**Hand-over note: hydrogen fuel cell hexacopter**

I visited a contractor who inspects power lines and river dykes. Battery drones come down before a section is finished, so they want a hexacopter that flies on a hydrogen fuel cell. We would build about 40 a year.

**What it must do**
- Carry a 3 kg payload. The customer's cameras bolt on with four M4 screws on a 60 x 148 mm pattern, need 12 V and data, and are up to 300 mm tall. They must hang clear of the ground.
- Hover for 90 minutes without payload.
- Weigh no more than 25 kg at take-off, payload included. Above that the pilots need another licence class.
- Stay within 2.5 m across the turning propellers, which is the size of their landing pad.
- If the hydrogen supply fails, keep two minutes of powered flight for landing.
- Have a stop that works by radio and from a button, even if the flight controller hangs.

**What it must take**
- The customer's cylinders: 9 L, 300 bar, 605 mm long, neck M18 x 1.5. Nominal diameter is 164 mm, but they measure 162 to 166. One person changes a cylinder in the field with hand tools.
- The air-cooled cell pack they have approved: 2.6 kW at 53 V, 85 x 108 x 248 mm.

**Where it works**
Outdoors, in dry weather. A shower on the way home, or water dripping off a cold cylinder, must not reach the electronics.

**Money and making**
This is a premium product, and flight time matters more than price. The maker is a small machining and sheet-cutting shop that also prints plastics. It has no composite lay-up, and 40 a year will not pay for injection tools.

**Design reasoning**

**What 25 kg asks of six rotors**

At the mass limit each rotor carries 25 x 9.81 / 6 = 41 N in hover. I want nearly twice that for gusts and climbing, so I set 75 N a rotor. That gives 450 N against 245 N.

The 2.5 m pad limits the propellers. With 44 mm between neighbouring discs, six 32 inch propellers span 2,526 mm, which is too much. Power falls as diameter grows, so 28 inch would cost 7% more than 30 inch. Hover at the mass limit would then take about 2.6 kW, more than the 2.44 kW that the cells leave for the rotors. The larger propeller's longer arm bends 30% further under the same thrust, which a stiff tube can bear. I take 30 inch (762 mm) with the motors at radius 806, which spans 2,374 mm.

The ideal power for 41 N through a 0.456 m² disc is 247 W. With 62% of the electrical power reaching the air, six rotors need 2.39 kW. The cells give 2.64 kW. The converter loses 4%, and fans, valves and avionics take 90 W, which leaves 2.44 kW. Hover at the full 25 kg is therefore within the stack by only 2%, and I carry that into the check.

**Cylinder above, cells below**

The cylinder could hang under the hub, but there it competes with the payload for room, and the camera must come off before a cylinder change. On top it lifts straight out, and a leak rises away from the electronics. The price is height. Cylinder and regulator weigh 4.3 kg and sit 238 mm above the arms. The fuel cell, about 4 kg with its middle 174 mm below them, and the converter and batteries, 1.6 kg, balance most of that. The cylinder lies along two opposite arms, and the regulator's end stops 66 mm short of the rotor disc's edge in plan.

Two aluminium saddles and two bands hold it on 5 mm EPDM liners. The lugs stand 3 mm apart on a 164 mm cylinder. That gap closes to 1 mm at 162 and opens to 5 mm at 166, with the same squeeze on the rubber at top and bottom.

The dome is two identical ASA halves with a 42 mm gap between them, drawn over one raised tool with 3° of draft. An injection tool is out of the question at this volume. A bent aluminium gutter under the gap leads drips past the avionics and braces the four saddle posts.

**Arms, hub and the laminate question**

Each arm is a 35 x 1.5 mm tube held between two 2 mm hub plates. At full thrust the moment about the middle of its root clamps is 75 N x 654 mm = 49 N m. The plates stand 44 mm apart between their middles, so each takes about 1.1 kN in its own plane, where a thin sheet is strong. One thick plate would have to carry the same moment in bending.

The root clamps fill the space between the plates and act as the shear web. Spring pins key the root and leg clamps to the tube. Their halves stand 0.16 mm apart on a nominal tube, so they meet before they can crush it.

The shop saws and routes laminate but cannot lay it up, so tubes, hub plates, motor plates and legs are cut from bought-in carbon-epoxy tube and sheet. Phenolic cuts as easily, but at about 7 GPa it would let the arm tip rise 37 mm at full thrust. Carbon-epoxy tube has about 80 GPa, which leaves 3.2 mm: 75 x 611³ / (3 x 80,000 x 22,190). At the outer root pin holes the net section sees 41 MPa, and the hole's edge up to five times that, against a strength near 600 MPa. Six aluminium tubes of this size would weigh 0.7 kg more, and I don't have that to spare.

Carbon conducts, so cut edges and lead holes are sealed with epoxy, and the decks that carry cells, batteries and avionics stay phenolic. It also blocks radio. The antennas hang below the hub plates, and the hand-held stop button's receiver lies between the lower plate and the fuel cell. A range test must show how much these and the legs shade all three.

**Legs that leave room for a camera**

The payload plate's underside is 382 mm above the ground, which clears a 300 mm camera. That puts the arms at 626 mm. A leg under each arm leaves the space below the hub open and sets the feet at radius 790, just inside the motors' axes. Skids from the hub would stand narrower and cross the camera's view.

Each leg is two routed 2 mm plates that close in by 1° a side, tied by two glued braces and a turned spacer. At 3 mm the twelve plates would weigh 0.5 kg more and take the aircraft over 25 kg. At about 50 GPa, 2 mm of carbon sheet is still twice as stiff sideways as 3 mm of phenolic: 50 x 2³ against 7 x 3³. A moulded EPDM foot turns the landing shock into rubber strain. I take a 2 g landing on all six feet, 82 N each.

**Drive**

| At each rotor | Needed | Available |
|---|---|---|
| Torque in hover at 25 kg | 1.21 N m | 1.4 N m rated |
| Torque at full thrust | 2.2 N m | 2.5 N m at 26 A |
| Speed at full thrust | 3,600 rpm | 4,500 rpm unloaded at 45 V; to be tested under load |
| Bearing preload against thrust | 75 N | 120 N |

The motor is a direct-drive outrunner of 100 rpm/V, which gives 0.095 N m/A. A gearbox would allow a smaller motor but adds wear and mass at six places. I buy stator, magnet ring and bearings, and turn base, bell and shaft here. A wave washer preloads the two 6900 bearings. Thrust works against it, so its 120 N must stay above 75 N.

The speed controller sits under the motor in a sintered PA12 housing, closed below by an aluminium plate that sheds the heat. Mounts and caps are milled 6061. Two of the six are orange, so the pilot can read the heading.

**The fuel cell and its air**

Four tie rods press the cells between milled end plates. At 1.6 kN a rod, 6.4 kN over 85 x 108 mm is 0.7 MPa. Disc springs under the nuts hold that pressure as the stack grows and settles. Two 104 mm fans draw air through a foam filter and the cells. Shroud, filter frame and covers are sintered PA12, because ducts, struts and hooks in one piece would otherwise need tooling.

Two six-cell 2,600 mAh packs in series buffer the peaks. They hold 44.4 V x 2.6 Ah = 115 Wh, and two minutes at 2.4 kW takes 80 Wh. The converter is set to call for a landing when they fall to 92% of their charge.

**Leads, gas and the stop**

Each arm's two 12 AWG leads and its signal lead run inside the tube. An XT60 plug, 16 x 8 mm, passes the 32 mm bore. The bus goes through a main plug to a distribution board between the hub plates, with a 30 A fuse for each arm. Hydrogen leaves the regulator at 0.5 bar through an 8 x 5 mm hose to a valve that shuts without power.

The arming button, the receiver's kill channel and a hand-held stop button each open the converter's stop loop. That cuts the output and the gas without the flight controller. The hand-held button has its own receiver on the power deck. It opens the loop only when pressed, because a lost signal would otherwise drop the aircraft in flight, so it is tried before each take-off.

**Building and service**

The hub comes first, with the tubes laid into their lower clamps before the upper plate closes them. Legs, motors, controllers and fuel cell are built on the bench. The power deck then goes up under the hub, followed by avionics, gutter, saddles, dome, cylinder and, last, propellers.

A cylinder change takes four M5 band screws, the hose coupling and the sensor lead. The regulator is also the cylinder's shut-off, so it stays on, and each cylinder in use needs its own. The filter comes out behind two screws. The avionics are slower to reach, since cylinder and dome must come off first.

**Check against the brief**

The model that follows doesn't yet have a cover for the avionics, or legs worked out for a landing on one or two feet. These, the flight time and the tests named below hold up its release.

- **Payload, 3 kg on 60 x 148 mm:** the pattern, 12 V and data are there, with 382 mm of height. Lifting it at the mass limit needs 2.39 kW against 2.44. That is only 2%, on an assumed 62% efficiency, so the lift isn't shown yet; a tethered hover must measure it.
- **90 minutes empty:** 9 L at 300 bar holds 186 g, about 3 kWh of electricity. At 21.7 kg, the likely mass without payload, the aircraft draws about 2.1 kW, which gives some 85 minutes. Missed on paper, to be tested. With 28 inch propellers it would be 80. To reach 90, another 0.8 kg must come off the aircraft, while at 22 kg, the most that the limit allows, it flies 84. Would the buyer accept 84?
- **25 kg at take-off:** my sum by parts is 20.7 kg, with the carbon at 1.6 g/cm³. Leads add about 0.8 kg and hydrogen 0.2, so the specification carries 21.7 kg empty, which makes 24.7 kg with payload. That is 0.3 kg under the limit with the leads only estimated, so it stays open until the aircraft is weighed. Stronger legs and the avionics cover have 0.3 kg between them, and anything more must be saved elsewhere.
- **2.5 m span:** met, 2,374 mm.
- **Two-minute reserve:** enough energy on paper with full packs, to be tested. With the usual fifth of the charge kept back, full packs give 92 Wh against the 80 needed. Gusts and climbs draw on the 12 Wh to spare, and so does hover at full mass if it takes more than 2.44 kW. The landing call at 92% comes while 83 Wh are left above that fifth, just 4% over the need. If the tethered hover takes more than 2.49 kW, the call must come earlier or the packs must grow.
- **Independent stop:** the circuit has both ways, to be tested. The arming button is under the hub, where nobody can safely reach it while the rotors turn. The hand-held button serves then, from beyond the propellers.
- **Cylinders of 162 to 166 mm:** met, with lug gaps of 1 to 5 mm, though at 162 the liners' ends stand about 0.2 mm clear at the sides. The change by one person in the field is to be tested.
- **Cell pack:** met; the end plates and rods are built round its 85 x 108 x 248 mm.
- **Shower and drips:** missed. The dome is not rain-tight, and the gutter's ends drain over the batteries and the main plug. So the batteries have a printed cover, the lower plate reaches 5 mm past the plug as its roof, and the distribution board gets a sealing coat. The avionics tray still needs a printed cover, and the ways out for its leads have to be worked out. The hand-held button's receiver stands open on the power deck, so it has to be a sealed one. A spray test must then show whether all of these and the converter stay dry.
- **40 a year without injection tools:** met; the parts made for it are machined, cut, bent or printed, except the dome, which needs a forming tool, and the feet, which need a simple rubber mould.
- **Price:** not costed.

A 2 g landing on only one or two feet is not covered, and I would not release the aircraft for free flight before it is. Legs, arms and clamps have to be worked out for it, strengthened where they fall short and drop-tested, at some cost in mass.

design.py (build123d, millimetres) builds the pieces and their assembly, and ends with product, the parts list, where each made piece names the folder of its shop programs. Its other words: bodies: what moves as one, the first standing still; joins: how the copies of a body hold; joints: a tree, each at 0 in the pose drawn; holds_by: the pair that keeps a setting, or hand, or load; cables: drawn only; order: each copy with the way it comes from, and how far; show: about six seconds of the product at work; carries: the load of its use; yearly: how many are made in a year; spec: the ratings, loads, sizes and flows of such a product; drives: what moves each axis; tools: tool points with their payload; balances: it walks, flies, swims or balances. Part 1 of 4:

FILE: design.py
from math import cos, hypot, pi, radians, sin, sqrt, tan

from build123d import *


# ---------------------------------------------------------------- layout
ARMS = 6
ARM_Z = 626  # arm axes above the floor
MOTOR_R = 806  # half the motor diagonal
HULL_TURN = 60  # cylinder, dome and fuel cell lie along arms 3 and 6
PROP_ANGLES = (91, 87, 85, 99, 92, 88)
PLATE_T, HUB_T = 3, 2
CLEAR_M3, CLEAR_M4, CLEAR_M5 = 3.4, 4.5, 5.5
CORNER_R = 3.2  # inside corners left by a 6 mm cutter
LEAD_IN = 0.4
SIDES = (-1, 1)
AWG_8, AWG_12, AWG_14 = 6.5, 4.2, 3.5  # silicone leads, over the insulation

# ---------------------------------------------------------------- arms and clamps
TUBE_D = 35
TUBE_WALL = 1.5
TUBE_FROM, TUBE_TO = 100, 762
CLAMP_H = 21  # back of a half, from the tube's axis
CLAMP_GAP = 0.08  # split face, from the axis: the halves meet before they can crush the tube, which is ground to +/-0.05
CLAMP_BOLT, CLAMP_BOSS, CLAMP_WEB, CLAMP_HOLE = 25, 10, 6, 4.7
ROOT_CLAMPS, ROOT_RAIL, ROOT_HOLE = (112, 192), 2, 4.3  # close holes, so that the bolts bear in shear
ROOT_X = sum(ROOT_CLAMPS) / 2
LEG_CLAMPS = (562, 626)
PIN_D, PIN_L, PIN_HOLE = 3, 8, 3.1  # a spring pin in every seat keys the tube
PIN_BOSS = 10  # the seat's crown is widened round the pin's hole

# ---------------------------------------------------------------- legs: x from the hub's axis, y up from the arm's axis
LEG_LEAN = 1  # the two sides close in toward the foot
LEG_T = 2  # sides and braces
FOOT_D, FOOT_W, FOOT_HUB, FOOT_WEB, FOOT_RIM = 64, 20, 18, 7, 18
FOOT_AT = (790, FOOT_D / 2 - ARM_Z + 0.3)
SLEEVE_D, SPACER_D = 8, 7
SPACER_AT = (732, -458)
LEG_EDGE = [(554, 33, 7), (570, 33, 20), (594, 25, 50), (618, 33, 20), (634, 33, 7), (640, -136, 60),
            (696.5, -296, 4), (700.5, -299, 4), (714.5, -339, 4), (713.5, -344, 4), (805.5, -606, 10), (784.5, -606, 10),
            (655, -346, 4), (650.5, -343, 4), (631.5, -304, 4), (631.5, -298, 4), (554, -142, 40)]
LEG_WINDOWS = [[(566, -38), (589, -38), (612, -134), (567, -134)],
               [(602, -38), (625, -38), (627, -122), (620, -122)],
               [(572, -149), (631, -152), (682, -299), (602, -207)],
               [(626, -256), (697, -336), (737, -450), (722, -450)],
               [(729, -466), (744, -466), (776, -556), (768, -556)]]
LEG_SLOT_W, LEG_SLOT_ENDS, LEG_SLOT_CROWN, LEG_SLOT_HALF = 6, 18, 11, 19
BRACES = ((648.5, -321, 26.5), (701, -319, 19.5))  # middle of each tab, and its rail's slant
BRACE_H, BRACE_WAIST, BRACE_TAB, BRACE_PLAY, SLOT_PLAY, RELIEF_D = 40, 18, 16, 0.05, 0.4, 3.2

# ---------------------------------------------------------------- motor mount: from the motor's axis and the arm's axis
MOUNT_FROM, CAP_TO, SHELL_TO = -106, -48, TUBE_TO - MOTOR_R
SHELL_R, SHELL_FILLET, SHELL_SIDE, SHELL_CROWN, SPLIT = 21, 3, 21.5, 20.5, 0.5
FLANGE_H, LUG_W, LUG_Y = 8, 10, 29
PINCH_X, PINCH_Y, PINCH_SEAT, PINCH_BORE = (-94, -58), 24, 5, 6.2
LOCK_X = -89
CAP_RIB_W, CAP_FLAT_Z, CAP_FLAT_W, CAP_COLLAR = 8, 19.3, 6, 4  # the rib along the cap's crown
WINDOW_X, WINDOW_L, WINDOW_Y, WINDOW_W, WINDOW_R, LEAD_HOLE, LEAD_TURN = -76, 22, 12.5, 7, 2.2, 6, 45
TRAY_L, TRAY_W, TRAY_R, TRAY_TOP, TRAY_WALL, RAIL_TOP = 94, 66, 6, 19, 2, 12
POST_X, POST_Y, POST_THREAD, POST_WALL = 42, 27, 12, 5
PLATE_NOTCH, PLATE_VENT = [(30, TRAY_W / 2), (12, 23)], [(24, 8), (38, 18)]  # air ways under the motor's vents
MOTOR_Z = TRAY_TOP + PLATE_T

# ---------------------------------------------------------------- speed controller
ESC_NOSE_X, ESC_NOSE_W, ESC_FLOOR, ESC_WALL, ESC_BOSS = 79, 38, -31, 1.6, 9
HEAT_PLATE_T, STANDOFF_H, STANDOFF_D = 1.2, 4, 4.2
LID_SCREWS, LID_BOSS, LID_PILOT, LID_HOLE = [(-39.5, 0), (75, 0)], 6, 1.7, 2.4
BOARD_T, BOARD_HOLE = 1.6, 3.2
ESC_BOARD_X, ESC_BOARD_EDGE = 14, [(-48, 29), (18, 29), (25.5, 21.5), (48, 21.5), (56, 13.5)]
ESC_HOLES = [(x, y) for x in (-44, 44) for y in (-17.5, 17.5)]
ESC_FEED_X, ESC_SIGNAL = -36, (-44, 9)  # the board's two sockets
ESC_FEED_HOLE, ESC_PHASE_HOLE, FEED_GROMMET_D = 4.5, 2.2, 20
ESC_BOARD_Z = ESC_FLOOR - HEAT_PLATE_T + STANDOFF_H
PAD_L, PAD_W, PAD_T, PAD_X = 24, 36, 3.5, 40
PHASE_X, PHASE_PITCH, PHASE_LEAD_Z, PHASE_BOOT = 66, 5, 5, 20  # MR60 plug
PHASE_PIN_D, PHASE_PIN_L, PHASE_CUP = 2, 42, 6  # its socket stands on the board on three pins

# ---------------------------------------------------------------- motor: from its base's underside
MOTOR_D, BASE_RIM_H, BASE_FLOOR, BASE_RIM_W = 90, 7, 2.5, 1.2
BASE_BOSS_D, MOTOR_PCD, BASE_SHOULDER_D, BASE_NOTCH_W = 46, 38, 32, 15
BASE_VENTS, BASE_VENT_D, BASE_VENT_R, SCALLOP_W, SCALLOP_ARC = 10, 16, 33, 10, 34
SCALLOP_R = (BASE_SHOULDER_D + SCALLOP_W) / 2 + 0.5
BEARING_BORE, BEARING_D, BEARING_W, INNER_RING_D, OUTER_RING_D, SHIELD_SUNK = 10, 22, 6, 13.8, 18.2, 0.3  # 6900
BEARING_LOW, BEARING_GAP, LIP_T, LIP_D, INNER_SPACER_BORE, SPACER_EDGE = 0.5, 17.5, 1.5, 19.5, 10.2, 0.3
BEARING_TOP = BEARING_LOW + 2 * BEARING_W + BEARING_GAP
# The upper outer ring is pressed in against the lip; the lower one slides, and a wave washer preloads the pair with 120 N, more than the full thrust
SEAT_PRESS, SEAT_SLIDE, WAVE_GAP, WAVE_SQUEEZE = 0.018, 0.01, 1.2, 0.2
STATOR_D, STATOR_BORE, STATOR_Z, STATOR_H, SLOTS, POLES, TOOTH_W, SLOT_LINER = 81, 28, 13, 12, 36, 42, 2.2, 0.3
RING_D, RING_WALL, RING_FROM, MAGNET_T, GLUE_GAP = 87, 1.2, 8, 1.4, 0.08
BELL_FROM, BELL_TOP, BELL_EDGE, BELL_ROOF, BELL_UNDER, BELL_WEB = 27, 40, 0.6, 1.4, 32.5, 85
BELL_BEVEL_D, BELL_BEVEL = 78, 0.8
OUTLET_Z, OUTLET_H, OUTLET_R, OUTLET_END_D, OUTLET_ARC = 34.5, 3, 41, 20, 28  # six air outlets in the bell's rim
BELL_HUB_D, BELL_RIBS, BELL_RIB_W, NOSE_D, NOSE_SINK = 26, 6, 2.5, 13.4, 0.7
PROP_SEAT, PROP_SEAT_D = 41, 30
SHAFT_HEAD_D, SHAFT_HEAD_Z, HEAD_PLAY, SHAFT_PRESS, SHAFT_SHORT, SHAFT_THREAD = 12, 39, 0.6, 0.03, BEARING_LOW + 0.6, 11.5
SPIGOT_D, SPIGOT_PLAY, SHAFT_WASHER_T = 4, 0.04, 1.6
PROP_D, PROP_HUB_H, PROP_SCREW_R, PROP_PLATE_T, PROP_PLATE_BORE = 762, 10, 9, 3, 4.2
SHAFT_HEAD_TOP, SHAFT_TIP = PROP_SEAT - 0.3, PROP_SEAT + PROP_HUB_H + PROP_PLATE_T
JOURNAL_END = BEARING_TOP + 0.2  # the press seat begins clear of the upper bearing
# radius, leading edge y and z, trailing edge y and z, thickness, share of aerofoil in the section
BLADE = [(8, 14.5, 5, -14.5, 5, 9, 0), (26, 14.5, 5, -14.5, 5, 9, 0), (44, 15, 5.5, -15, 4.5, 8.5, 0.1), (62, 17, 7, -20, 0, 8, 0.5),
         (80, 20, 8, -30, -6, 7, 0.8), (100, 22, 9, -36, -9, 6.5, 0.9), (129, 24, 9, -39, -9, 6, 0.9), (163, 25, 9, -38, -6, 5.5, 0.9),
         (203, 25, 9, -33, -3, 5, 0.9), (248, 25, 8.5, -27, 0, 4.5, 0.9), (292, 24, 8, -20, 2, 3.5, 0.9), (327.5, 23, 8, -15, 3.5, 3, 0.9),
         (349.5, 20, 7.5, -12, 4, 2.5, 0.9), (365.5, 15, 7, -10, 4.5, 2, 0.9), (375.5, 9, 6.5, -8, 4.8, 1.6, 0.9), (PROP_D / 2, 1, 6, -6, 5.2, 1.2, 0.9)]

# ---------------------------------------------------------------- hub, along the cylinder (x) and from the floor
LOWER_Z, UPPER_Z = ARM_Z - CLAMP_H - HUB_T, ARM_Z + CLAMP_H
HUB_R, HUB_CORNER, HUB_EAR_R, HUB_EAR_W = 204, 38, 228, 28
HUB_WINDOW = [(138, -37), (170, -55), (170, 55), (138, 37)]
HUB_SLOT_L, HUB_SLOT_W, UPPER_HOLE_D, LOWER_HOLE_D, ACCESS_D = 62, 34, 144, 50, 12  # the distribution board lifts out by the upper hole
HUB_STANDOFF_R, SWITCH_AT, SWITCH_HOLE = 181, (0, -120), 10.2
PDB_FLAT, PDB_HOLE_R, PDB_SPACER, PDB_FEED_Y, PDB_OUTLET_R = 58, 59, 6, 9, 46
PDB_SIGNAL, PDB_AVIONICS, PDB_FEED_HOLE, XT60_PITCH, XT60_HOLE = (47, 15), (-16, 0), 4.6, 7.2, 2.7
PDB_Z = LOWER_Z + HUB_T + PDB_SPACER
MAIN_SOCKET_AT, MAIN_EARS, MAIN_DROP, MAIN_W, MAIN_H = (-215, -22), 16, 15, 26, 13  # QS8
MAIN_ROOF = 250  # the lower plate's ear reaches past the main plug and keeps drips off it
POST_D, POST_TAP = 10, 14
CLIP_AT, CLIP_BORE, CLIP_Z = (-80, -8), 2 * AWG_8 + 0.6, 8.8  # under the hub and on the deck, for the bus leads
DAMPERS, DAMPER_D, DAMPER_H = [(x, y) for x in (-72, 72) for y in (-50, 50)], 12, 14
DAMPER_WAIST, DAMPER_THREAD = 7, 5
AVIONICS_L, AVIONICS_W, AVIONICS_Z = 160, 120, UPPER_Z + HUB_T + DAMPER_H
GNSS_Y, GNSS_D, GNSS_EARS, GNSS_EAR_T = 182, 56, 33, 3  # one each side: each sees the sky that the cylinder hides from the other
GNSS_Z = UPPER_Z + HUB_T + 2 * CLAMP_H
ANTENNA_X, ANTENNA_Y, ANTENNA_L, SMA_D, SMA_L, SMA_HOLE = 44, 182, 80, 6.35, 8, 6.5  # two whips hang under the hub; SMA, 1/4-36

# ---------------------------------------------------------------- dome
DOME_R, DOME_Z, DOME_RIM, DOME_DRAFT, DOME_GAP = 236, 612, 608, 3, 21
DOME_WALL = 1.1
DOME_ARMS, DOME_NOTCH_W = (60, 120), 40
DOME_CROWN_Y, DOME_SHOULDER_Y, DOME_SADDLE_Y, DOME_SADDLE_W, DOME_END_X = 81, 71, 80, 28, 172
DOME_LUG_R, DOME_LUG_W, DOME_LUG_H, INSERT_D, INSERT_L = 220, 24, 18, 5, 6

# ---------------------------------------------------------------- cylinder, bands and regulator: from the cylinder's axis
TANK_Z, TANK_D, TANK_TAIL, TANK_SHOULDER, NECK_D, NECK_END = 864, 164, -268, 141, 52, 255
TANK_WALL, NECK_THREAD, STEM_L = 7, 18, 25  # M18 x 1.5
BAND_X, BAND_W, BAND_T = 122, 20, 4
# The lugs stand apart, so the screws (0.7 kN each) squeeze the soft liners by 15% on any cylinder from 162 to 166
LINER_T, LINER_W, LINER_SQUEEZE, LINER_ARC = 5, 12, 0.75, 172
BAND_SCREW_Y, BAND_LUG_Y, BAND_LUG_H, SADDLE_LUG_H, BAND_GAP, BAND_HOLE = 97, 104, 9, 14, 3, 2.5
SADDLE_POST_L, SADDLE_POST_Y, SADDLE_FOOT_W, SADDLE_SEAT, SADDLE_BORE = 119, 42, 14, 86, 9.5
GUTTER_T, GUTTER_BEND, GUTTER_W, GUTTER_LIP, GUTTER_LIP_L = 0.8, 1, 100, 7, 236
GUTTER_FOLD, GUTTER_SLOPE, GUTTER_END, GUTTER_FOOT_W, GUTTER_CORNER = 129, 65, 202, 66, 3
BAND_R = TANK_D / 2 + LINER_T - LINER_SQUEEZE
GUTTER_Z = UPPER_Z + HUB_T + SADDLE_POST_L
GUTTER_HEEL = GUTTER_FOLD + SADDLE_POST_L / tan(radians(GUTTER_SLOPE))
SADDLE_FOOT = TANK_Z - GUTTER_Z - GUTTER_T
REG_D, REG_L, REG_PORT_X = 66, 46, 277
SENSOR_TURN, FILL_TURN, HANDLE_TURN, OUTLET_TURN = 100, 45, -90, -155  # about the axis, from the top
BOX_TURN, BOX_X, BOX_W = -53, 289, 24
HOSE_D, HOSE_BORE, BARB_D, BARB_L, BARB_CONE, COUPLING_END = 8, 5, 6, 12, 4, 62
HOSE_WAY = [(262, -64, 750), (236, -125, 702), (207, -200, 648), (170, -261, 598), (118, -296, 555), (58, -299, 523), (4, -266, 505),
            (-25, -212, 498)]  # from the floor

# ---------------------------------------------------------------- fuel cell: from the stack's middle
STACK_X, STACK_Z, STACK_DEPTH, CELL_H, CELLS, CELL_PITCH, CELL_END = -85, 452, 85, 108, 88, 2.75, 3
COLLECTOR_T, INSULATOR_T, END_T, END_H, END_FLOOR, END_RIB = 1, 2, 12, 134, 2.5, 3
BEAM_W, BEAM_L, BEAM_H, COVER_THREAD = 6, 98, 20, 10  # the end plate's two beams, from rod to rod
DISC_D, DISC_PACK_H, DISC_SEAT_D, DISC_SUNK = 12, 4.6, 13, 2  # disc springs under every rod nut: 1.2 of travel a rod
PROBES, PROBE_D, PROBE_L, PROBE_HEAD, TAPS_AT, TAPS_H = [(-8, s * 92) for s in SIDES], 2, 50, 5, (0, -30), 6
STACK_PLAY = 0.75  # each end plate may stand this far from its place
CELLS_Y = CELLS * CELL_PITCH / 2 + CELL_END
END_Y = CELLS_Y + COLLECTOR_T + INSULATOR_T
ROD_L, ROD_SLEEVE_D, PORT_AT, PORT_D, PORT_DEPTH, PORT_SEAL_D = 296, 6, (28, 45), 5, 8.5, 10.5
ROD_X = 22
RODS = [(x, z) for x in (-ROD_X, ROD_X) for z in (-(CELL_H + ROD_SLEEVE_D) / 2, (CELL_H + ROD_SLEEVE_D) / 2)]  # their sleeves line the cells up
CASE_SCREW_X, TONGUE_Y, TONGUE_L, TONGUE_W, TONGUE_H, EDGE_THREAD, VALVE_THREAD = 35, 80, 14, 16, 10, 9, 8
COVER_SCREWS = [(-ROD_X, 40), (ROD_X, -40)]
TAB_L, TAB_W, TAB_HOLE_X = 30, 16, 64
SHROUD_FRONT, SHROUD_WALL, CASE_WALL = -75, 1.7, 1.5
# x, width, height and corner radius: the box blends into the two ducts
SHROUD = [(-STACK_DEPTH / 2, 300, 140, 7), (-54, 298, 140, 12), (-66, 290, 138, 28), (SHROUD_FRONT, 276, 134, 50)]
FAN_Y, DUCT_MOUTH, DUCT_BORE, DUCT_THROAT, DUCT_ROOT_D, DUCT_FROM = 69, -96, 114, 108, 134, -54
FAN_SEAT, FAN_SEAT_D, FAN_D, FAN_SCREW_R, FAN_NUT_X, FAN_LEAD_X, STRUT_W, STRUT_L = -57, 32, 104, 9.5, 26, -47, 4, 7
COVER_H, COVER_ROOM, COVER_SEAT = 13, 10.3, 9.8
FILTER_T, FILTER_POCKET, FILTER_W, FILTER_H, FRAME_W = 10, 7.5, 240, 102, 246
GRILLE_W, GRILLE_T, GRILLE_RIM_T, GRILLE_TOP, GRILLE_FOOT, GRILLE_LAP, GRILLE_PLAY = 224, 6, 3, 57, -64, 2, 0.3  # it passes between the terminals
GRILLE_X, GRILLE_SCREWS = STACK_DEPTH / 2 + FILTER_POCKET, [(s * 40, -60) for s in SIDES]
PURGE_BEND, PURGE_Y, PURGE_KNEE, PURGE_SLANT, PURGE_EYE, PURGE_L = 22, 178, -42, 45, 42, 100  # the purge hose ends in the fans' exhaust
VALVE_AT, VALVE_BARB_X, VALVE_SIDE = (STACK_X + STACK_DEPTH / 2, -END_Y - END_T / 2, STACK_Z + PORT_AT[1]), 11, 9
DECK_Z = STACK_Z + END_H / 2
DECK_POSTS = [(x, y) for x in (-97, 97) for y in (-56, 56)]
DECK_POST_L = LOWER_Z - DECK_Z - PLATE_T
DECK_END, DECK_TAIL_W, DECK_WINDOW_X = 220, 170, 22
PAYLOAD_HOLES = [(DECK_WINDOW_X + x, y) for x in (-30, 30) for y in (-74, 74)]  # M4, 60 x 148, under the stack's floor
PAYLOAD_POSTS, PAYLOAD_END, PAYLOAD_Z, PRESS_NUT_HOLE = [(72, s * 76) for s in SIDES], 80, STACK_Z - END_H / 2 - PLATE_T, 5.4
CONVERTER_X, CONVERTER_L, CONVERTER_W, CONVERTER_H, CONVERTER_FOOT = 150, 130, 160, 52, 4
CONVERTER_HOLES = [(x, y) for x in (-55, 55) for y in (-70, 70)]
BATTERY_X, BATTERY_L, BATTERY_W, BATTERY_H = 152, 135, 43, 36
FUSE_T, BATTERY_LEAD_Y, BATTERY_LEAD_Z = 8, (20.5, 31.5), 20  # minus, plus
STRAPS_X, STRAP_W, STRAP_T = (130, 180), 20, 1
RAIN_WALL, RAIN_PLAY, RAIN_HOOD, RAIN_FLANGE = 1.2, 0.3, 14.5, 5  # the batteries' cover
STOP_AT, STOP_L, STOP_W, STOP_H = (-80, 30), 36, 22, 10  # receiver of the hand-held stop button, on the deck

UP = (Align.CENTER, Align.CENTER, Align.MIN)
DOWN = (Align.CENTER, Align.CENTER, Align.MAX)


# ================================================================ sketch helpers
def outline(corners, radius=0):
    """A face through corners (x, y) or (x, y, radius), rounded at each."""
    with BuildSketch(mode=Mode.PRIVATE) as sketch:
        with BuildLine():
            FilletPolyline([c[:2] for c in corners], radius=[c[2] if len(c) > 2 else radius for c in corners], close=True)
        make_face()
    face = sketch.face()
    return face if face.normal_at().Z > 0 else -face


def both_sides(half):
    """Corners on the +y side, followed by their mirror images."""
    return half + [(c[0], -c[1], *c[2:]) for c in reversed(half)]


def polar(r, angle, across=0):
    a = radians(angle)
    return r * cos(a) - across * sin(a), r * sin(a) + across * cos(a)


def ring(r, count, start=0):
    return [polar(r, start + k * 360 / count) for k in range(count)]


def sweep_of(r, angle):
    """An arc about the origin, even about +X."""
    return Edge.make_three_point_arc(polar(r, -angle / 2), (r, 0), polar(r, angle / 2))


def profile(points):
    """A face in the XZ plane through (radius, height) points, to be revolved about Z."""
    return Plane.XZ * Face(Wire.make_polygon([(*p, 0) for p in points]))


def half_gap(height):
    """Half the room between a leg's two sides, at a height from the arm's axis."""
    return CLAMP_H / cos(radians(LEG_LEAN)) + height * tan(radians(LEG_LEAN))


SPACER_L = round(2 * half_gap(SPACER_AT[1] - 2), 2)
SLEEVE_L = round(2 * half_gap(FOOT_AT[1] - 2), 2)
BETWEEN_ARMS = [30 + k * 360 / ARMS for k in range(ARMS)]
POSTS = [(x, y) for x in (-POST_X, POST_X) for y in (-POST_Y, POST_Y)]
PINCHES = [(x, y) for x in PINCH_X for y in (-PINCH_Y, PINCH_Y)]
MOTOR_SCREWS = ring(MOTOR_PCD / 2, 4, 45)
PROP_SCREWS = ring(PROP_SCREW_R, 2)
ROOT_BOLTS = [polar(r, k * 360 / ARMS, y) for k in range(ARMS) for r in ROOT_CLAMPS for y in (-CLAMP_BOLT, CLAMP_BOLT)]
ROOT_PINS = [polar(r, k * 360 / ARMS) for k in range(ARMS) for r in ROOT_CLAMPS]
TUBE_PINS = [(x, turn) for x in ROOT_CLAMPS for turn in (0, 180)] + [(x, s * (90 + LEG_LEAN)) for x in LEG_CLAMPS for s in SIDES]
GNSS_POSTS = [(x * GNSS_EARS, y * GNSS_Y) for y in SIDES for x in SIDES]
ANTENNAS = [(ANTENNA_X, s * ANTENNA_Y) for s in SIDES]
SADDLE_POSTS = [(x, y) for x in (-BAND_X, BAND_X) for y in (-SADDLE_POST_Y, SADDLE_POST_Y)]
MAIN_SCREWS = [(MAIN_SOCKET_AT[0], MAIN_SOCKET_AT[1] + y) for y in (-MAIN_EARS, MAIN_EARS)]
END_SCREWS = [(x, y) for x in (-CASE_SCREW_X, CASE_SCREW_X) for y in (-END_Y - END_T / 2, END_Y + END_T / 2)]
TONGUE_SCREWS = [(x, y) for x in (-CASE_SCREW_X, CASE_SCREW_X) for y in (-TONGUE_Y, TONGUE_Y)]


# ================================================================ arm and leg
def make_arm_tube():
    with BuildPart() as tube:
        with BuildSketch(Plane.YZ.offset(TUBE_FROM)):
            Circle(TUBE_D / 2)
            Circle(TUBE_D / 2 - TUBE_WALL, mode=Mode.SUBTRACT)
        extrude(amount=TUBE_TO - TUBE_FROM)
        with Locations((MOTOR_R + LOCK_X, 0, 0)):
            Cylinder(CLEAR_M3 / 2, TUBE_D, align=UP, mode=Mode.SUBTRACT)
        with Locations(Location((MOTOR_R + WINDOW_X, 0, 0), (-LEAD_TURN, 0, 0))):
            Cylinder(LEAD_HOLE / 2, TUBE_D, align=UP, mode=Mode.SUBTRACT)
        with Locations([Location((x, 0, 0), (-turn, 0, 0)) for x, turn in TUBE_PINS]):
            Cylinder(PIN_HOLE / 2, TUBE_D, align=UP, mode=Mode.SUBTRACT)
    return tube.part


def make_clamp_half():
    """Its back leans with the leg's side and its split face stands upright, to close flat on its mate's; +y points to the foot."""
    with BuildPart() as clamp:
        with BuildSketch(Plane.XY.offset(CLAMP_H)) as plan:
            Rectangle(CLAMP_WEB, 2 * CLAMP_BOLT)
            Circle(PIN_BOSS / 2)
            with GridLocations(0, 2 * CLAMP_BOLT, 1, 2):
                Circle(CLAMP_BOSS / 2)
            fillet(plan.vertices().filter_by(lambda v: abs(abs(v.X) - CLAMP_WEB / 2) < 0.01), 4.5)
        extrude(amount=-TUBE_D)
        split(bisect_by=Plane.XY.rotated((LEG_LEAN, 0, 0)).offset(CLAMP_GAP))
        Cylinder(TUBE_D / 2, 2 * CLAMP_BOSS, rotation=(0, 90, 0), mode=Mode.SUBTRACT)
        with GridLocations(0, 2 * CLAMP_BOLT, 1, 2):
            Hole(CLAMP_HOLE / 2)
        Hole(PIN_D / 2)
    return clamp.part


def make_root_clamp():
    """Two seats joined by two rails. A pair of these is the shear web between the hub's plates, which then carry the arm in their planes."""
    span = ROOT_CLAMPS[1] - ROOT_CLAMPS[0]
    end, side = (span + CLAMP_WEB) / 2, CLAMP_BOLT + ROOT_RAIL / 2
    with BuildPart() as clamp:
        with BuildSketch(Plane.XY.offset(CLAMP_GAP)) as plan:
            Rectangle(2 * end, 2 * side)
            with GridLocations(span, 2 * CLAMP_BOLT, 2, 2):
                Circle(CLAMP_BOSS / 2)
            fillet(plan.vertices().filter_by(lambda v: min(abs(abs(v.X) - end), abs(abs(v.Y) - side)) < 0.01), 4.5)
            RectangleRounded(span - CLAMP_WEB, 2 * CLAMP_BOLT - ROOT_RAIL, 6, mode=Mode.SUBTRACT)
            with GridLocations(span, 0, 2, 1):
                Circle(PIN_BOSS / 2)
            fillet(plan.vertices().filter_by(lambda v: 0.01 < abs(v.Y) < PIN_BOSS / 2), 4.5)
        extrude(amount=CLAMP_H - CLAMP_GAP)
        Cylinder(TUBE_D / 2, 2 * span, rotation=(0, 90, 0), mode=Mode.SUBTRACT)
        with GridLocations(span, 2 * CLAMP_BOLT, 2, 2):
            Hole(ROOT_HOLE / 2)
        with GridLocations(span, 0, 2, 1):
            Hole(PIN_D / 2)
    return clamp.part


def make_leg_plate():
    middle = sum(LEG_CLAMPS) / 2
    with BuildPart() as plate:
        with BuildSketch():
            add(outline(LEG_EDGE))
            for window in LEG_WINDOWS:
                add(outline(window, CORNER_R), mode=Mode.SUBTRACT)
            for side in (1, -1):
                bow = Edge.make_three_point_arc((middle - LEG_SLOT_HALF, side * LEG_SLOT_ENDS), (middle, side * LEG_SLOT_CROWN),
                                                (middle + LEG_SLOT_HALF, side * LEG_SLOT_ENDS))
                SlotArc(bow, LEG_SLOT_W, mode=Mode.SUBTRACT)
            for x, y, slant in BRACES:
                with Locations((x, y)):
                    SlotCenterToCenter(BRACE_TAB, LEG_T + SLOT_PLAY, rotation=90 + slant, mode=Mode.SUBTRACT)
        extrude(amount=LEG_T)
        with Locations([(x, y) for x in LEG_CLAMPS for y in (-CLAMP_BOLT, CLAMP_BOLT)]):
            Hole(CLAMP_HOLE / 2)
        with Locations(FOOT_AT):
            Hole(CLEAR_M4 / 2)
        with Locations(SPACER_AT):
            Hole(CLEAR_M3 / 2)
    return plate.part


def make_leg_brace():
    """A waisted web whose tabs stand in the rails of both sides; x runs up the rail."""
    _, height, slant = BRACES[0]
    edge = lambda x: half_gap(height + x * cos(radians(slant))) - BRACE_PLAY
    end, tab = BRACE_H / 2, BRACE_TAB / 2
    half = [(-end, edge(-end) - 4), (-end, edge(-end)), (-tab, edge(-tab)), (-tab, edge(-tab) + LEG_T), (tab, edge(tab) + LEG_T),
            (tab, edge(tab)), (end, edge(end)), (end, edge(end) - 4)]
    with BuildPart() as brace:
        with BuildSketch():
            add(outline(both_sides(half)))
            with GridLocations(BRACE_H + 2, 0, 2, 1):
                Circle((BRACE_H + 2 - BRACE_WAIST) / 2, mode=Mode.SUBTRACT)
            with Locations([(s * (tab + RELIEF_D / 2), y * edge(s * tab)) for s in (1, -1) for y in (1, -1)]):
                Circle(RELIEF_D / 2, mode=Mode.SUBTRACT)
        extrude(amount=LEG_T)
    return brace.part


def bush(outer, bore, length, edge=LEAD_IN):
    """A turned tube along Z from 0, its outer edges chamfered."""
    with BuildPart() as tube:
        r = outer / 2
        revolve(profile([(bore / 2, 0), (r - edge, 0), (r, edge), (r, length - edge), (r - edge, length), (bore / 2, length)]), Axis.Z)
    return tube.part


def make_leg_spacer():
    return bush(SPACER_D, 3, SPACER_L)  # tapped M3 through


def make_foot_sleeve():
    return bush(SLEEVE_D, CLEAR_M4, SLEEVE_L)


def make_foot():
    hub, bore = SLEEVE_L / 2, SLEEVE_D / 2
    half = [(bore, hub), (FOOT_HUB / 2, hub, 1), (FOOT_HUB / 2 + 1, FOOT_WEB / 2, 1.5), (FOOT_RIM, FOOT_WEB / 2, 1.5),
            (FOOT_RIM + 2, FOOT_W / 2, 3), (FOOT_D / 2, FOOT_W / 2, 9)]
    with BuildPart() as foot:
        revolve(Plane.XZ * outline(both_sides(half)), Axis.Z)
    return foot.part


# ================================================================ motor mount
def shell_section(side):
    """Across the tube: the round back of a clamp half, blended into its flange. side: 1 above, -1 below."""
    with BuildSketch(mode=Mode.PRIVATE) as section:
        Circle(SHELL_R)
        Rectangle(2 * LUG_Y, 2 * FLANGE_H)
        fillet(section.vertices().filter_by(lambda v: abs(abs(v.Y) - FLANGE_H) < 0.01 and abs(v.X) < SHELL_R), SHELL_FILLET)
        with Locations((0, side * (SHELL_CROWN + SPLIT) / 2)):
            Rectangle(2 * LUG_Y, SHELL_CROWN - SPLIT, mode=Mode.INTERSECT)
    return section.face()


def lugs():
    """The clamp's edge from its open end to the near side of the second pinch lug."""
    first, second = PINCH_X
    return [(MOUNT_FROM, SHELL_SIDE, 1), (first - LUG_W / 2, SHELL_SIDE, CORNER_R), (first - LUG_W / 2, LUG_Y, 4), (first + LUG_W / 2, LUG_Y, 4),
            (first + LUG_W / 2, SHELL_SIDE, CORNER_R), (second - LUG_W / 2, SHELL_SIDE, CORNER_R), (second - LUG_W / 2, LUG_Y, 4)]


def mount_plan():
    x, y = TRAY_L / 2, TRAY_W / 2
    return outline(both_sides(lugs() + [(-x - 4, LUG_Y, 4), (-x + 2, y, 5), (x, y, TRAY_R)]))


def mount_well():
    """The room under the motor, which leaves a post in each corner."""
    x, y, post_x, post_y = TRAY_L / 2 - TRAY_WALL, TRAY_W / 2 - TRAY_WALL, POST_X - POST_WALL, POST_Y - POST_WALL
    return outline(both_sides([(SHELL_TO, post_y, CORNER_R), (-post_x, post_y, 3.5), (-post_x, y, CORNER_R),
                               (post_x, y, CORNER_R), (post_x, post_y, 5), (x, post_y, CORNER_R)]))


def cap_plan():
    last = PINCH_X[1] + LUG_W / 2
    return outline(both_sides(lugs() + [(last, LUG_Y, 4), (last, SHELL_SIDE, CORNER_R), (CAP_TO, SHELL_SIDE, 1)]))


def make_motor_mount():
    with BuildPart() as mount:
        extrude(Plane.YZ.offset(MOUNT_FROM) * shell_section(-1), amount=SHELL_TO - MOUNT_FROM, dir=(1, 0, 0))
        with Locations((0, 0, -FLANGE_H)):
            Box(TRAY_L, TRAY_W, FLANGE_H + TRAY_TOP, align=UP)
            Box(TRAY_L + 10, TRAY_W, FLANGE_H - SPLIT, align=UP)
        extrude(mount_plan(), amount=TUBE_D, both=True, mode=Mode.INTERSECT)
        extrude(mount_well(), amount=TUBE_D, both=True, mode=Mode.SUBTRACT)
        with Locations((0, 0, RAIL_TOP)):  # cooling gap under the motor plate
            Box(2 * (POST_X - POST_WALL), TRAY_W, TRAY_TOP, align=UP, mode=Mode.SUBTRACT)
        with Locations((-TRAY_L / 2, 0, -SPLIT)):  # room for the tube's end
            Box(10, TUBE_D + 1, TUBE_D, align=UP, mode=Mode.SUBTRACT)
        with BuildSketch(Plane.YZ):
            Circle(TUBE_D / 2)
        extrude(amount=MOUNT_FROM, mode=Mode.SUBTRACT)
        with Locations(PINCHES):
            Hole(3 / 2)
        with Locations(POSTS):
            Hole(3.3 / 2)
        for z in (TRAY_TOP - POST_THREAD, -FLANGE_H):
            with Locations([(*p, z) for p in POSTS]):
                Cylinder(4 / 2, POST_THREAD, align=UP, mode=Mode.SUBTRACT)
    return mount.part


def make_mount_cap():
    with BuildPart() as cap:
        extrude(Plane.YZ.offset(MOUNT_FROM) * shell_section(1), amount=CAP_TO - MOUNT_FROM, dir=(1, 0, 0))
        extrude(cap_plan(), amount=TUBE_D, mode=Mode.INTERSECT)
        with BuildSketch(Plane.YZ):
            Circle(TUBE_D / 2)
        extrude(amount=MOUNT_FROM, mode=Mode.SUBTRACT)
        with BuildSketch():
            with Locations((WINDOW_X, WINDOW_Y), (WINDOW_X, -WINDOW_Y)):
                RectangleRounded(WINDOW_L, WINDOW_W, WINDOW_R)
        extrude(amount=TUBE_D, mode=Mode.SUBTRACT)
        with BuildSketch(Plane.XY.offset(CAP_FLAT_Z)):  # a flat each side of the rib, up to the collar
            with Locations([(CAP_TO, s * (CAP_RIB_W + CAP_FLAT_W) / 2) for s in SIDES]):
                SlotOverall(2 * (CAP_TO - MOUNT_FROM - CAP_COLLAR), CAP_FLAT_W)
        extrude(amount=SHELL_R, mode=Mode.SUBTRACT)
        with Locations(PINCHES):
            Hole(CLEAR_M3 / 2)
        with Locations([(*p, PINCH_SEAT) for p in PINCHES]):
            Cylinder(PINCH_BORE / 2, TUBE_D, align=UP, mode=Mode.SUBTRACT)
        with Locations((LOCK_X, 0)):
            Hole(3 / 2)
    return cap.part


def make_motor_plate():
    """Four spokes from the motor's screws to the mount's posts; the cooling air rises between them."""
    x, y = TRAY_L / 2, TRAY_W / 2
    quarter = [(x - 4, 12, 12), (x, POST_Y - 5, 4), (x, y, TRAY_R), *[(*c, TRAY_R) for c in PLATE_NOTCH]]
    with BuildPart() as plate:
        with BuildSketch():
            add(outline(both_sides(quarter + [(-c[0], *c[1:]) for c in reversed(quarter)])))
            Circle(LIP_D / 2, mode=Mode.SUBTRACT)  # its rim keeps the lower bearing captive
            with PolarLocations(0, 2):
                add(outline(both_sides(PLATE_VENT), CORNER_R), mode=Mode.SUBTRACT)
        extrude(amount=PLATE_T)
        with Locations(POSTS + MOTOR_SCREWS):
            Hole(CLEAR_M4 / 2)
    return plate.part


# ================================================================ speed controller
def esc_plan(inset=0):
    x, y, nose = TRAY_L / 2 - inset, TRAY_W / 2 - inset, ESC_NOSE_X - inset
    notch = SHELL_SIDE + 0.5 + inset  # round the end of the mount's shell
    return outline(both_sides([(SHELL_TO + 0.5 + inset, notch, 0.5), (-x, notch, 1), (-x, y, 4 - inset), (x + inset, y, 6),
                               (nose, ESC_NOSE_W / 2 - inset * 0.7, 3 - inset)]))


def make_controller_housing():
    nose_from = TRAY_L / 2 + 0.5
    with BuildPart() as housing:
        extrude(Plane.XY.offset(ESC_FLOOR) * esc_plan(), amount=TRAY_TOP - ESC_FLOOR)
        with Locations((nose_from - TRAY_L, 0, -FLANGE_H)):
            Box(2 * TRAY_L, TRAY_L, TRAY_L, align=UP, mode=Mode.SUBTRACT)
        extrude(Plane.XY.offset(ESC_FLOOR) * esc_plan(ESC_WALL), amount=-FLANGE_H - ESC_WALL - ESC_FLOOR, mode=Mode.SUBTRACT)
        with BuildSketch(Plane.XY.offset(ESC_FLOOR)):
            add(esc_plan(ESC_WALL))
            with Locations((nose_from + ESC_WALL + TRAY_L / 2, 0)):
                Rectangle(TRAY_L, TRAY_L, mode=Mode.INTERSECT)
        extrude(amount=TRAY_TOP - ESC_WALL - ESC_FLOOR, mode=Mode.SUBTRACT)
        with Locations([(*p, ESC_FLOOR) for p in POSTS]):
            Cylinder(ESC_BOSS / 2 + 0.2, -FLANGE_H - ESC_FLOOR, align=UP)
            Hole(CLEAR_M4 / 2)
        with Locations([(*p, ESC_FLOOR) for p in LID_SCREWS]):
            Cylinder(LID_BOSS / 2, 9, align=UP)
            Cylinder(LID_PILOT / 2, 9, align=UP, mode=Mode.SUBTRACT)
        with BuildSketch(Plane.XY.offset(-FLANGE_H)):  # way in for the power plug
            with Locations((ESC_BOARD_X + ESC_FEED_X, 0)):
                Circle(FEED_GROMMET_D / 2)
        extrude(amount=-ESC_WALL, mode=Mode.SUBTRACT)
        with BuildSketch(Plane.XY.offset(TRAY_TOP)):  # MR60 socket
            with Locations((PHASE_X, 0)):
                RectangleRounded(8.5, 17.5, 2)
        extrude(amount=-ESC_WALL, mode=Mode.SUBTRACT)
        with Locations((SHELL_TO, ESC_SIGNAL[1], ESC_BOARD_Z + 4)):  # way in for the signal lead
            Cylinder(LEAD_HOLE / 2, 8, rotation=(0, 90, 0), mode=Mode.SUBTRACT)
    return housing.part


def grommet(hole, lip, opening):
    """For a wall that lies from z = 0 down."""
    r = hole / 2
    half = [(0, 1), (r + lip, 1), (r + lip, 0), (r, 0)]
    with BuildPart() as ring_:
        revolve(profile(half + [(x, -ESC_WALL - z) for x, z in reversed(half)]), Axis.Z)
        extrude(opening, amount=2 * ESC_WALL, both=True, mode=Mode.SUBTRACT)
    return ring_.part


def make_feed_grommet():
    return grommet(FEED_GROMMET_D, 1.5, Rot(0, 0, 90) * keyed(15.4, 7.4))  # it stretches round an XT60 plug


def make_signal_grommet():
    return grommet(LEAD_HOLE, 1, Circle(1.5))


def make_heat_plate():
    with BuildPart() as plate:
        extrude(esc_plan(), amount=HEAT_PLATE_T)
        with Locations(POSTS):
            Hole(CLEAR_M4 / 2)
        with Locations([(ESC_BOARD_X + x, y) for x, y in ESC_HOLES]):
            Hole(STANDOFF_D / 2)
        with Locations(LID_SCREWS):
            Hole(LID_HOLE / 2)
    return plate.part


def make_controller_board():
    with BuildPart() as board:
        extrude(outline(both_sides(ESC_BOARD_EDGE)), amount=BOARD_T)
        with Locations(ESC_HOLES):
            Hole(BOARD_HOLE / 2)
        with Locations((ESC_FEED_X, 0)), GridLocations(0, XT60_PITCH, 1, 2):
            Hole(ESC_FEED_HOLE / 2)
        with Locations((PHASE_X - ESC_BOARD_X, 0)), GridLocations(0, PHASE_PITCH, 1, 3):
            Hole(ESC_PHASE_HOLE / 2)
    return board.part


def make_thermal_pad():
    with BuildPart() as pad:
        Box(PAD_L, PAD_W, PAD_T, align=UP)
    return pad.part


def make_phase_pin():
    with BuildPart() as pin:
        Cylinder(PHASE_PIN_D / 2, PHASE_PIN_L, align=UP)
    return pin.part


def make_phase_socket():
    """It enters the housing's roof from inside, with the board; its collar takes the pull of unplugging."""
    with BuildPart() as socket:
        with BuildSketch(Plane.XY.offset(-10)):
            RectangleRounded(8, 17, 2)
        extrude(amount=14)
        chamfer(socket.edges().group_by(Axis.Z)[-1], 0.6)
        with Locations((0, 0, -ESC_WALL)):
            Box(10, 19, 2, align=DOWN)
        with Locations((0, 0, 4)), GridLocations(0, PHASE_PITCH, 1, 3):
            Cylinder(1.75, 9, align=DOWN, mode=Mode.SUBTRACT)
        with Locations((0, 0, -PHASE_CUP)), GridLocations(0, PHASE_PITCH, 1, 3):  # solder cups
            Cylinder(PHASE_PIN_D / 2 + 0.05, 4, align=DOWN, mode=Mode.SUBTRACT)
    return socket.part


def make_phase_plug():
    with BuildPart() as plug:
        extrude(Plane.XZ * outline([(-PHASE_BOOT, 1.5), (-6, 1.5), (-6, 4), (3, 4), (3, 12, 5), (-8, 12, 8), (-PHASE_BOOT, 11, 1)]), amount=8, both=True)
        with Locations((0, 0, 4)), GridLocations(0, PHASE_PITCH, 1, 3):
            Cylinder(1.75, 8, align=DOWN)
    return plug.part


# ================================================================ motor and propeller
def make_motor_base():
    r, seat, top = MOTOR_D / 2, (STATOR_BORE - GLUE_GAP) / 2, BEARING_TOP + LIP_T
    tight, loose, step = (BEARING_D - SEAT_PRESS) / 2, (BEARING_D + SEAT_SLIDE) / 2, BEARING_TOP - BEARING_W
    with BuildPart() as base:
        revolve(profile([(loose + LEAD_IN, 0), (r - 1, 0), (r, 1), (r, BASE_RIM_H), (BASE_SHOULDER_D / 2, BASE_RIM_H),
                         (BASE_SHOULDER_D / 2, STATOR_Z), (seat, STATOR_Z), (seat, top - 1), (seat - 1, top), (LIP_D / 2, top),
                         (LIP_D / 2, BEARING_TOP), (tight, BEARING_TOP), (tight, step), (loose, step - 1), (loose, LEAD_IN)]), Axis.Z)
        with BuildSketch(Plane.XY.offset(BASE_FLOOR)):
            Circle(r - BASE_RIM_W)
            with Locations((r, 0)):  # notch for the phase leads
                Rectangle(10, BASE_NOTCH_W)
            Circle(BASE_BOSS_D / 2, mode=Mode.SUBTRACT)
            with PolarLocations(0, len(MOTOR_SCREWS)):  # scallops between the screws
                SlotArc(sweep_of(SCALLOP_R, SCALLOP_ARC), SCALLOP_W)
        extrude(amount=BASE_RIM_H, mode=Mode.SUBTRACT)
        with Locations(ring(BASE_VENT_R, BASE_VENTS, 180 / BASE_VENTS)):
            Hole(BASE_VENT_D / 2)
        with Locations(MOTOR_SCREWS):
            Hole(4 / 2)
    return base.part


def make_stator_core():
    r = STATOR_D / 2
    with BuildPart() as core:
        with BuildSketch():
            Circle(r - 10.5)
            Circle(r - 13.5, mode=Mode.SUBTRACT)
            Circle(STATOR_BORE / 2 + 2.5)
            with PolarLocations(r - 19, 6):
                Rectangle(13, 3)
            with PolarLocations(r - 6, SLOTS):
                Rectangle(10, TOOTH_W)
            with PolarLocations(r - 0.7, SLOTS):
                Rectangle(1.2, 5.2)
            Circle(STATOR_BORE / 2, mode=Mode.SUBTRACT)
        extrude(amount=STATOR_H)
    return core.part


def make_stator_winding():
    r = STATOR_D / 2
    with BuildPart() as winding:
        with Locations((0, 0, STATOR_H / 2)), PolarLocations(r - 6, SLOTS):
            Box(8, 4.8, STATOR_H + 5)
            Box(9, TOOTH_W + 2 * SLOT_LINER, STATOR_H + 2 * SLOT_LINER, mode=Mode.SUBTRACT)
        links = [(r - 13, 0), (r - 11, 0), (r - 11, -2), (r - 7, -2), (r - 7, -3.5), (r - 13, -3.5)]  # between the coils, laced to the yoke
        revolve(profile(links), Axis.Z)
        with Locations((r - 8.5, 0, -3)), GridLocations(0, PHASE_PITCH, 1, 3):  # the three ends
            Cylinder(1, STATOR_Z - PHASE_LEAD_Z - 2, align=DOWN)
    return winding.part


def make_magnet_ring():
    inner = RING_D / 2 - RING_WALL
    with BuildPart() as rotor:
        with BuildSketch(Plane.XY.offset(RING_FROM)):
            Circle(RING_D / 2)
            Circle(inner, mode=Mode.SUBTRACT)
        extrude(amount=BEARING_TOP - RING_FROM)
        with Locations((0, 0, STATOR_Z)), PolarLocations(inner - MAGNET_T + 0.8, POLES):
            Box(1.6, 5, STATOR_H, align=UP)
    return rotor.part


def make_motor_bell():
    """With shaft and magnet ring in, it is balanced to G2.5 by putty in its pockets."""
    r, skirt = MOTOR_D / 2, (RING_D + GLUE_GAP) / 2
    bore, head = BEARING_BORE / 2, (SHAFT_HEAD_D + HEAD_PLAY) / 2
    section = [(bore, BEARING_TOP + NOSE_SINK), (bore + NOSE_SINK, BEARING_TOP), (NOSE_D / 2, BEARING_TOP), (NOSE_D / 2, BELL_UNDER),
               (BELL_WEB / 2, BELL_UNDER), (BELL_WEB / 2, BEARING_TOP),
               (skirt, BEARING_TOP), (skirt, BELL_FROM + LEAD_IN), (skirt + LEAD_IN, BELL_FROM), (r, BELL_FROM), (r, BELL_TOP - BELL_BEVEL - BELL_EDGE),
               (r - BELL_EDGE, BELL_TOP - BELL_BEVEL), (BELL_BEVEL_D / 2, BELL_TOP),
               (PROP_SEAT_D / 2 + 1, BELL_TOP), (PROP_SEAT_D / 2, PROP_SEAT), (head, PROP_SEAT), (head, SHAFT_HEAD_Z), (bore, SHAFT_HEAD_Z)]
    with BuildSketch() as pockets:  # the ribs between them draw air up through the stator and throw it out at the rim
        Circle(BELL_WEB / 2)
        Circle(BELL_HUB_D / 2, mode=Mode.SUBTRACT)
        for k in range(BELL_RIBS // 2):
            Rectangle(MOTOR_D, BELL_RIB_W, rotation=k * 360 / BELL_RIBS, mode=Mode.SUBTRACT)
        fillet(pockets.vertices(), CORNER_R)
    with BuildPart() as bell:
        revolve(Plane.XZ * outline(section), Axis.Z)
        extrude(Plane.XY.offset(BELL_UNDER) * pockets.sketch, amount=BELL_TOP - BELL_ROOF - BELL_UNDER, mode=Mode.SUBTRACT)
        with BuildSketch(Plane.XY.offset(OUTLET_Z)):
            with PolarLocations(0, BELL_RIBS, start_angle=180 / BELL_RIBS):
                SlotArc(sweep_of(OUTLET_R + OUTLET_END_D / 2, OUTLET_ARC), OUTLET_END_D)
        extrude(amount=OUTLET_H, mode=Mode.SUBTRACT)
        with Locations(PROP_SCREWS):
            Hole(3 / 2)
    return bell.part


def make_motor_shaft():
    r, tight, spigot = BEARING_BORE / 2, (BEARING_BORE + SHAFT_PRESS) / 2, (SPIGOT_D - SPIGOT_PLAY) / 2
    with BuildPart() as shaft:
        revolve(profile([(0, SHAFT_THREAD + 3.6), (3.3 / 2, SHAFT_THREAD + 3), (3.3 / 2, SHAFT_THREAD), (2, SHAFT_THREAD), (2, SHAFT_SHORT),
                         (r - LEAD_IN, SHAFT_SHORT), (r, SHAFT_SHORT + LEAD_IN), (r, JOURNAL_END), (tight, JOURNAL_END + LEAD_IN), (tight, SHAFT_HEAD_Z),
                         (SHAFT_HEAD_D / 2, SHAFT_HEAD_Z), (SHAFT_HEAD_D / 2, SHAFT_HEAD_TOP), (spigot, SHAFT_HEAD_TOP),
                         (spigot, SHAFT_TIP - LEAD_IN), (spigot - LEAD_IN, SHAFT_TIP), (0, SHAFT_TIP)]), Axis.Z)
    return shaft.part


def make_inner_spacer():
    return bush(NOSE_D, INNER_SPACER_BORE, BEARING_GAP, SPACER_EDGE)


def make_outer_spacer():
    return bush(BEARING_D - 0.2, LIP_D, BEARING_GAP - WAVE_GAP, SPACER_EDGE)


def make_wave_washer():
    return make_ring(OUTER_RING_D, BEARING_D - 0.3, WAVE_GAP + WAVE_SQUEEZE)


def make_propeller_plate():
    r = PROP_SEAT_D / 2
    with BuildPart() as plate:
        revolve(profile([(PROP_PLATE_BORE / 2, 0), (r, 0), (r, PROP_PLATE_T - 1), (r - 1, PROP_PLATE_T), (PROP_PLATE_BORE / 2, PROP_PLATE_T)]), Axis.Z)
        with Locations(PROP_SCREWS):
            Hole(CLEAR_M3 / 2)
    return plate.part


def blade_section(r, nose_y, nose_z, tail_y, tail_z, thick, foil):
    """The outline across a blade at radius r: a full oval at the root, a cambered aerofoil further out."""
    nose, chord = Vector(r, nose_y, nose_z), Vector(0, tail_y - nose_y, tail_z - nose_z)
    up = Vector(0, chord.Z, -chord.Y).normalized()
    sides = []
    for side in (1, -1):
        points = []
        for k in range(9):
            s = (1 - cos(k * pi / 8)) / 2
            oval, wing = (4 * s * (1 - s)) ** 0.35, 2.6 * sqrt(s) * (1 - s)
            camber = foil * 0.16 * s * (1 - s) * chord.length
            points.append(nose + chord * s + up * (camber + side * thick / 2 * (foil * wing + (1 - foil) * oval)))
        sides.append(Edge.make_spline(points, parameters=[k / 8 for k in range(9)]))
    return Wire(sides)

def propeller(hand):
    """30 x 10 inch, two blades; hand 1 turns anticlockwise seen from above."""
    blade = Solid.make_loft([blade_section(*row) for row in BLADE])
    with BuildPart() as prop:
        Cylinder(PROP_SEAT_D / 2 + 0.5, PROP_HUB_H, align=UP)
        with PolarLocations(0, 2):
            add(blade if hand > 0 else blade.mirror(Plane.XZ))
        Hole(SPIGOT_D / 2)
        with Locations(PROP_SCREWS):
            Hole(3.2 / 2)
    return prop.part


def make_ccw_propeller():
    return propeller(1)


def make_cw_propeller():
    return propeller(-1)


# ================================================================ hub
def hub_corners(ears):
    """The plates' outline: a corner at each arm and, on the lower plate, an ear for each dome lug and one for the main socket."""
    corners, flat = [], HUB_R * cos(radians(30)) + HUB_CORNER / 2
    for k in range(ARMS):
        a = k * 360 / ARMS
        if ears and a == 180:
            corners += [(*polar(HUB_R, a, -HUB_CORNER), 6), (*polar(HUB_R, a, -4), 6), (*polar(MAIN_ROOF, a, -4), 6),
                        (*polar(MAIN_ROOF, a, 46), 6), (*polar(HUB_R - 4.6, a, 46), 6)]
        else:
            corners += [(*polar(HUB_R, a, y), 10) for y in (-HUB_CORNER, HUB_CORNER)]
        if ears:
            w = HUB_EAR_W / 2
            corners += [(*polar(r, a + 30, y), 6) for r, y in ((flat, -w - 8), (HUB_EAR_R, -w), (HUB_EAR_R, w), (flat, w + 8))]
    return corners


def hub_plan(ears, centre_hole):
    with BuildSketch(mode=Mode.PRIVATE) as plan:
        add(outline(hub_corners(ears)))
        Circle(centre_hole / 2, mode=Mode.SUBTRACT)
        with PolarLocations(0, ARMS, start_angle=30):
            add(outline(HUB_WINDOW, 6), mode=Mode.SUBTRACT)
        with PolarLocations(ROOT_X, ARMS):
            SlotOverall(HUB_SLOT_L, HUB_SLOT_W, mode=Mode.SUBTRACT)
        with Locations(ROOT_BOLTS):
            Circle(ROOT_HOLE / 2, mode=Mode.SUBTRACT)
        with Locations(ROOT_PINS):
            Circle(PIN_HOLE / 2, mode=Mode.SUBTRACT)
        with Locations(SADDLE_POSTS):
            Circle(CLEAR_M5 / 2, mode=Mode.SUBTRACT)
        with Locations(ring(HUB_STANDOFF_R, ARMS, 30)):
            Circle(CLEAR_M3 / 2, mode=Mode.SUBTRACT)
    return plan.face()


def make_lower_plate():
    with BuildPart() as plate:
        extrude(hub_plan(True, LOWER_HOLE_D), amount=HUB_T)
        with Locations(DECK_POSTS):
            Hole(CLEAR_M5 / 2)
        with Locations(ring(DOME_LUG_R, ARMS, 30)):
            Hole(CLEAR_M4 / 2)
        with Locations(ring(PDB_HOLE_R, ARMS, 30) + MAIN_SCREWS):
            Hole(CLEAR_M3 / 2)
        with Locations(SWITCH_AT):
            Hole(SWITCH_HOLE / 2)
        with Locations(ANTENNAS):
            Hole(SMA_HOLE / 2)
    return plate.part


def make_upper_plate():
    with BuildPart() as plate:
        extrude(hub_plan(False, UPPER_HOLE_D), amount=HUB_T)
        with Locations(DECK_POSTS):  # a driver reaches the deck's screws
            Hole(ACCESS_D / 2)
        with Locations(DAMPERS + GNSS_POSTS):
            Hole(CLEAR_M3 / 2)
    return plate.part


def post(length):
    """A round pillar, tapped M5 at both ends."""
    r = POST_D / 2
    end = [(0, POST_TAP + 4.8), (4.2 / 2, POST_TAP + 4), (4.2 / 2, POST_TAP), (2.5, POST_TAP), (2.5, 0), (r - LEAD_IN, 0), (r, LEAD_IN)]
    with BuildPart() as pillar:
        revolve(profile(end + [(x, length - z) for x, z in reversed(end)]), Axis.Z)
    return pillar.part


def make_saddle_post():
    return post(SADDLE_POST_L)


def make_hub_pillar():
    """Carries a saddle post on to the lower plate, so that neither plate is bent by it."""
    return bush(POST_D, CLEAR_M5, 2 * CLAMP_H)


def make_deck_post():
    return post(DECK_POST_L)


def make_distribution_board():
    with BuildPart() as board:
        with BuildSketch():
            RegularPolygon(PDB_FLAT, ARMS, major_radius=False, rotation=30)
        extrude(amount=BOARD_T)
        with Locations(ring(PDB_HOLE_R, ARMS, 30)):
            Hole(BOARD_HOLE / 2)
        with GridLocations(0, 2 * PDB_FEED_Y, 1, 2):
            Hole(PDB_FEED_HOLE / 2)
        with PolarLocations(PDB_OUTLET_R, ARMS), GridLocations(0, XT60_PITCH, 1, 2):
            Hole(XT60_HOLE / 2)
    return board.part


def keyed(width, height):
    """The D-shaped face of an XT plug, which goes in one way only."""
    w, h, cut = width / 2, height / 2, height / 3
    return outline([(-w, -h), (w - cut, -h), (w, cut - h), (w, h - cut), (w - cut, h), (-w, h)])


def xt_socket(width, height, length):
    with BuildPart() as socket:
        Box(length, width, height, align=(Align.MAX, Align.CENTER, Align.CENTER))
        extrude(Plane.YZ * keyed(width - 2, height - 2), amount=length / 2, dir=(-1, 0, 0), mode=Mode.SUBTRACT)
    return socket.part


def xt_plug(width, height, length, nose):
    with BuildPart() as plug:
        extrude(Plane.YZ * keyed(width, height), amount=length, dir=(1, 0, 0))
        extrude(Plane.YZ * keyed(width - 1.96, height - 1.96), amount=nose, dir=(-1, 0, 0))
    return plug.part


def make_arm_socket():
    return xt_socket(16, 8, 16)  # XT60


def make_arm_plug():
    return xt_plug(16, 8, 9, 7.5)


def make_main_socket():
    with BuildPart() as socket:
        with Locations((10, 0, -MAIN_DROP)):
            add(xt_socket(MAIN_W, MAIN_H, 20))
        Box(10, 2 * MAIN_EARS + 8, MAIN_DROP - MAIN_H / 2, align=DOWN)
        with GridLocations(0, 2 * MAIN_EARS, 1, 2):
            Hole(3 / 2)
    return socket.part


def make_main_plug():
    return xt_plug(MAIN_W, MAIN_H, 20, 9.5)


def make_cable_clip():
    """A pad with a tie, which is closed round the leads once they are laid."""
    with BuildPart() as clip:
        Box(20, 20, 1.5, align=UP)
        with Locations((0, 0, CLIP_Z)):
            Cylinder(CLIP_BORE / 2 + 1.2, 10, rotation=(0, 90, 0))
            Cylinder(CLIP_BORE / 2, 10, rotation=(0, 90, 0), mode=Mode.SUBTRACT)
    return clip.part


# ================================================================ avionics
def make_avionics_tray():
    with BuildPart() as tray:
        with BuildSketch():
            RectangleRounded(AVIONICS_L, AVIONICS_W, 10)
            with GridLocations(116, 0, 2, 1):  # cable ways
                SlotOverall(44, 14, rotation=90, mode=Mode.SUBTRACT)
            RectangleRounded(60, 26, 6, mode=Mode.SUBTRACT)
        extrude(amount=HUB_T)
        with Locations(DAMPERS):
            Hole(CLEAR_M3 / 2)
    return tray.part


def make_damper():
    """On four of these the tray swings at 21 Hz, well under the rotors' 39 to 60 Hz."""
    r = DAMPER_D / 2
    with BuildPart() as damper:
        end = [(0, DAMPER_THREAD), (1.5, DAMPER_THREAD), (1.5, 0), (r, 0), (r, 2), (DAMPER_WAIST / 2, DAMPER_THREAD)]
        revolve(profile(end + [(x, DAMPER_H - z) for x, z in reversed(end)]), Axis.Z)
    return damper.part
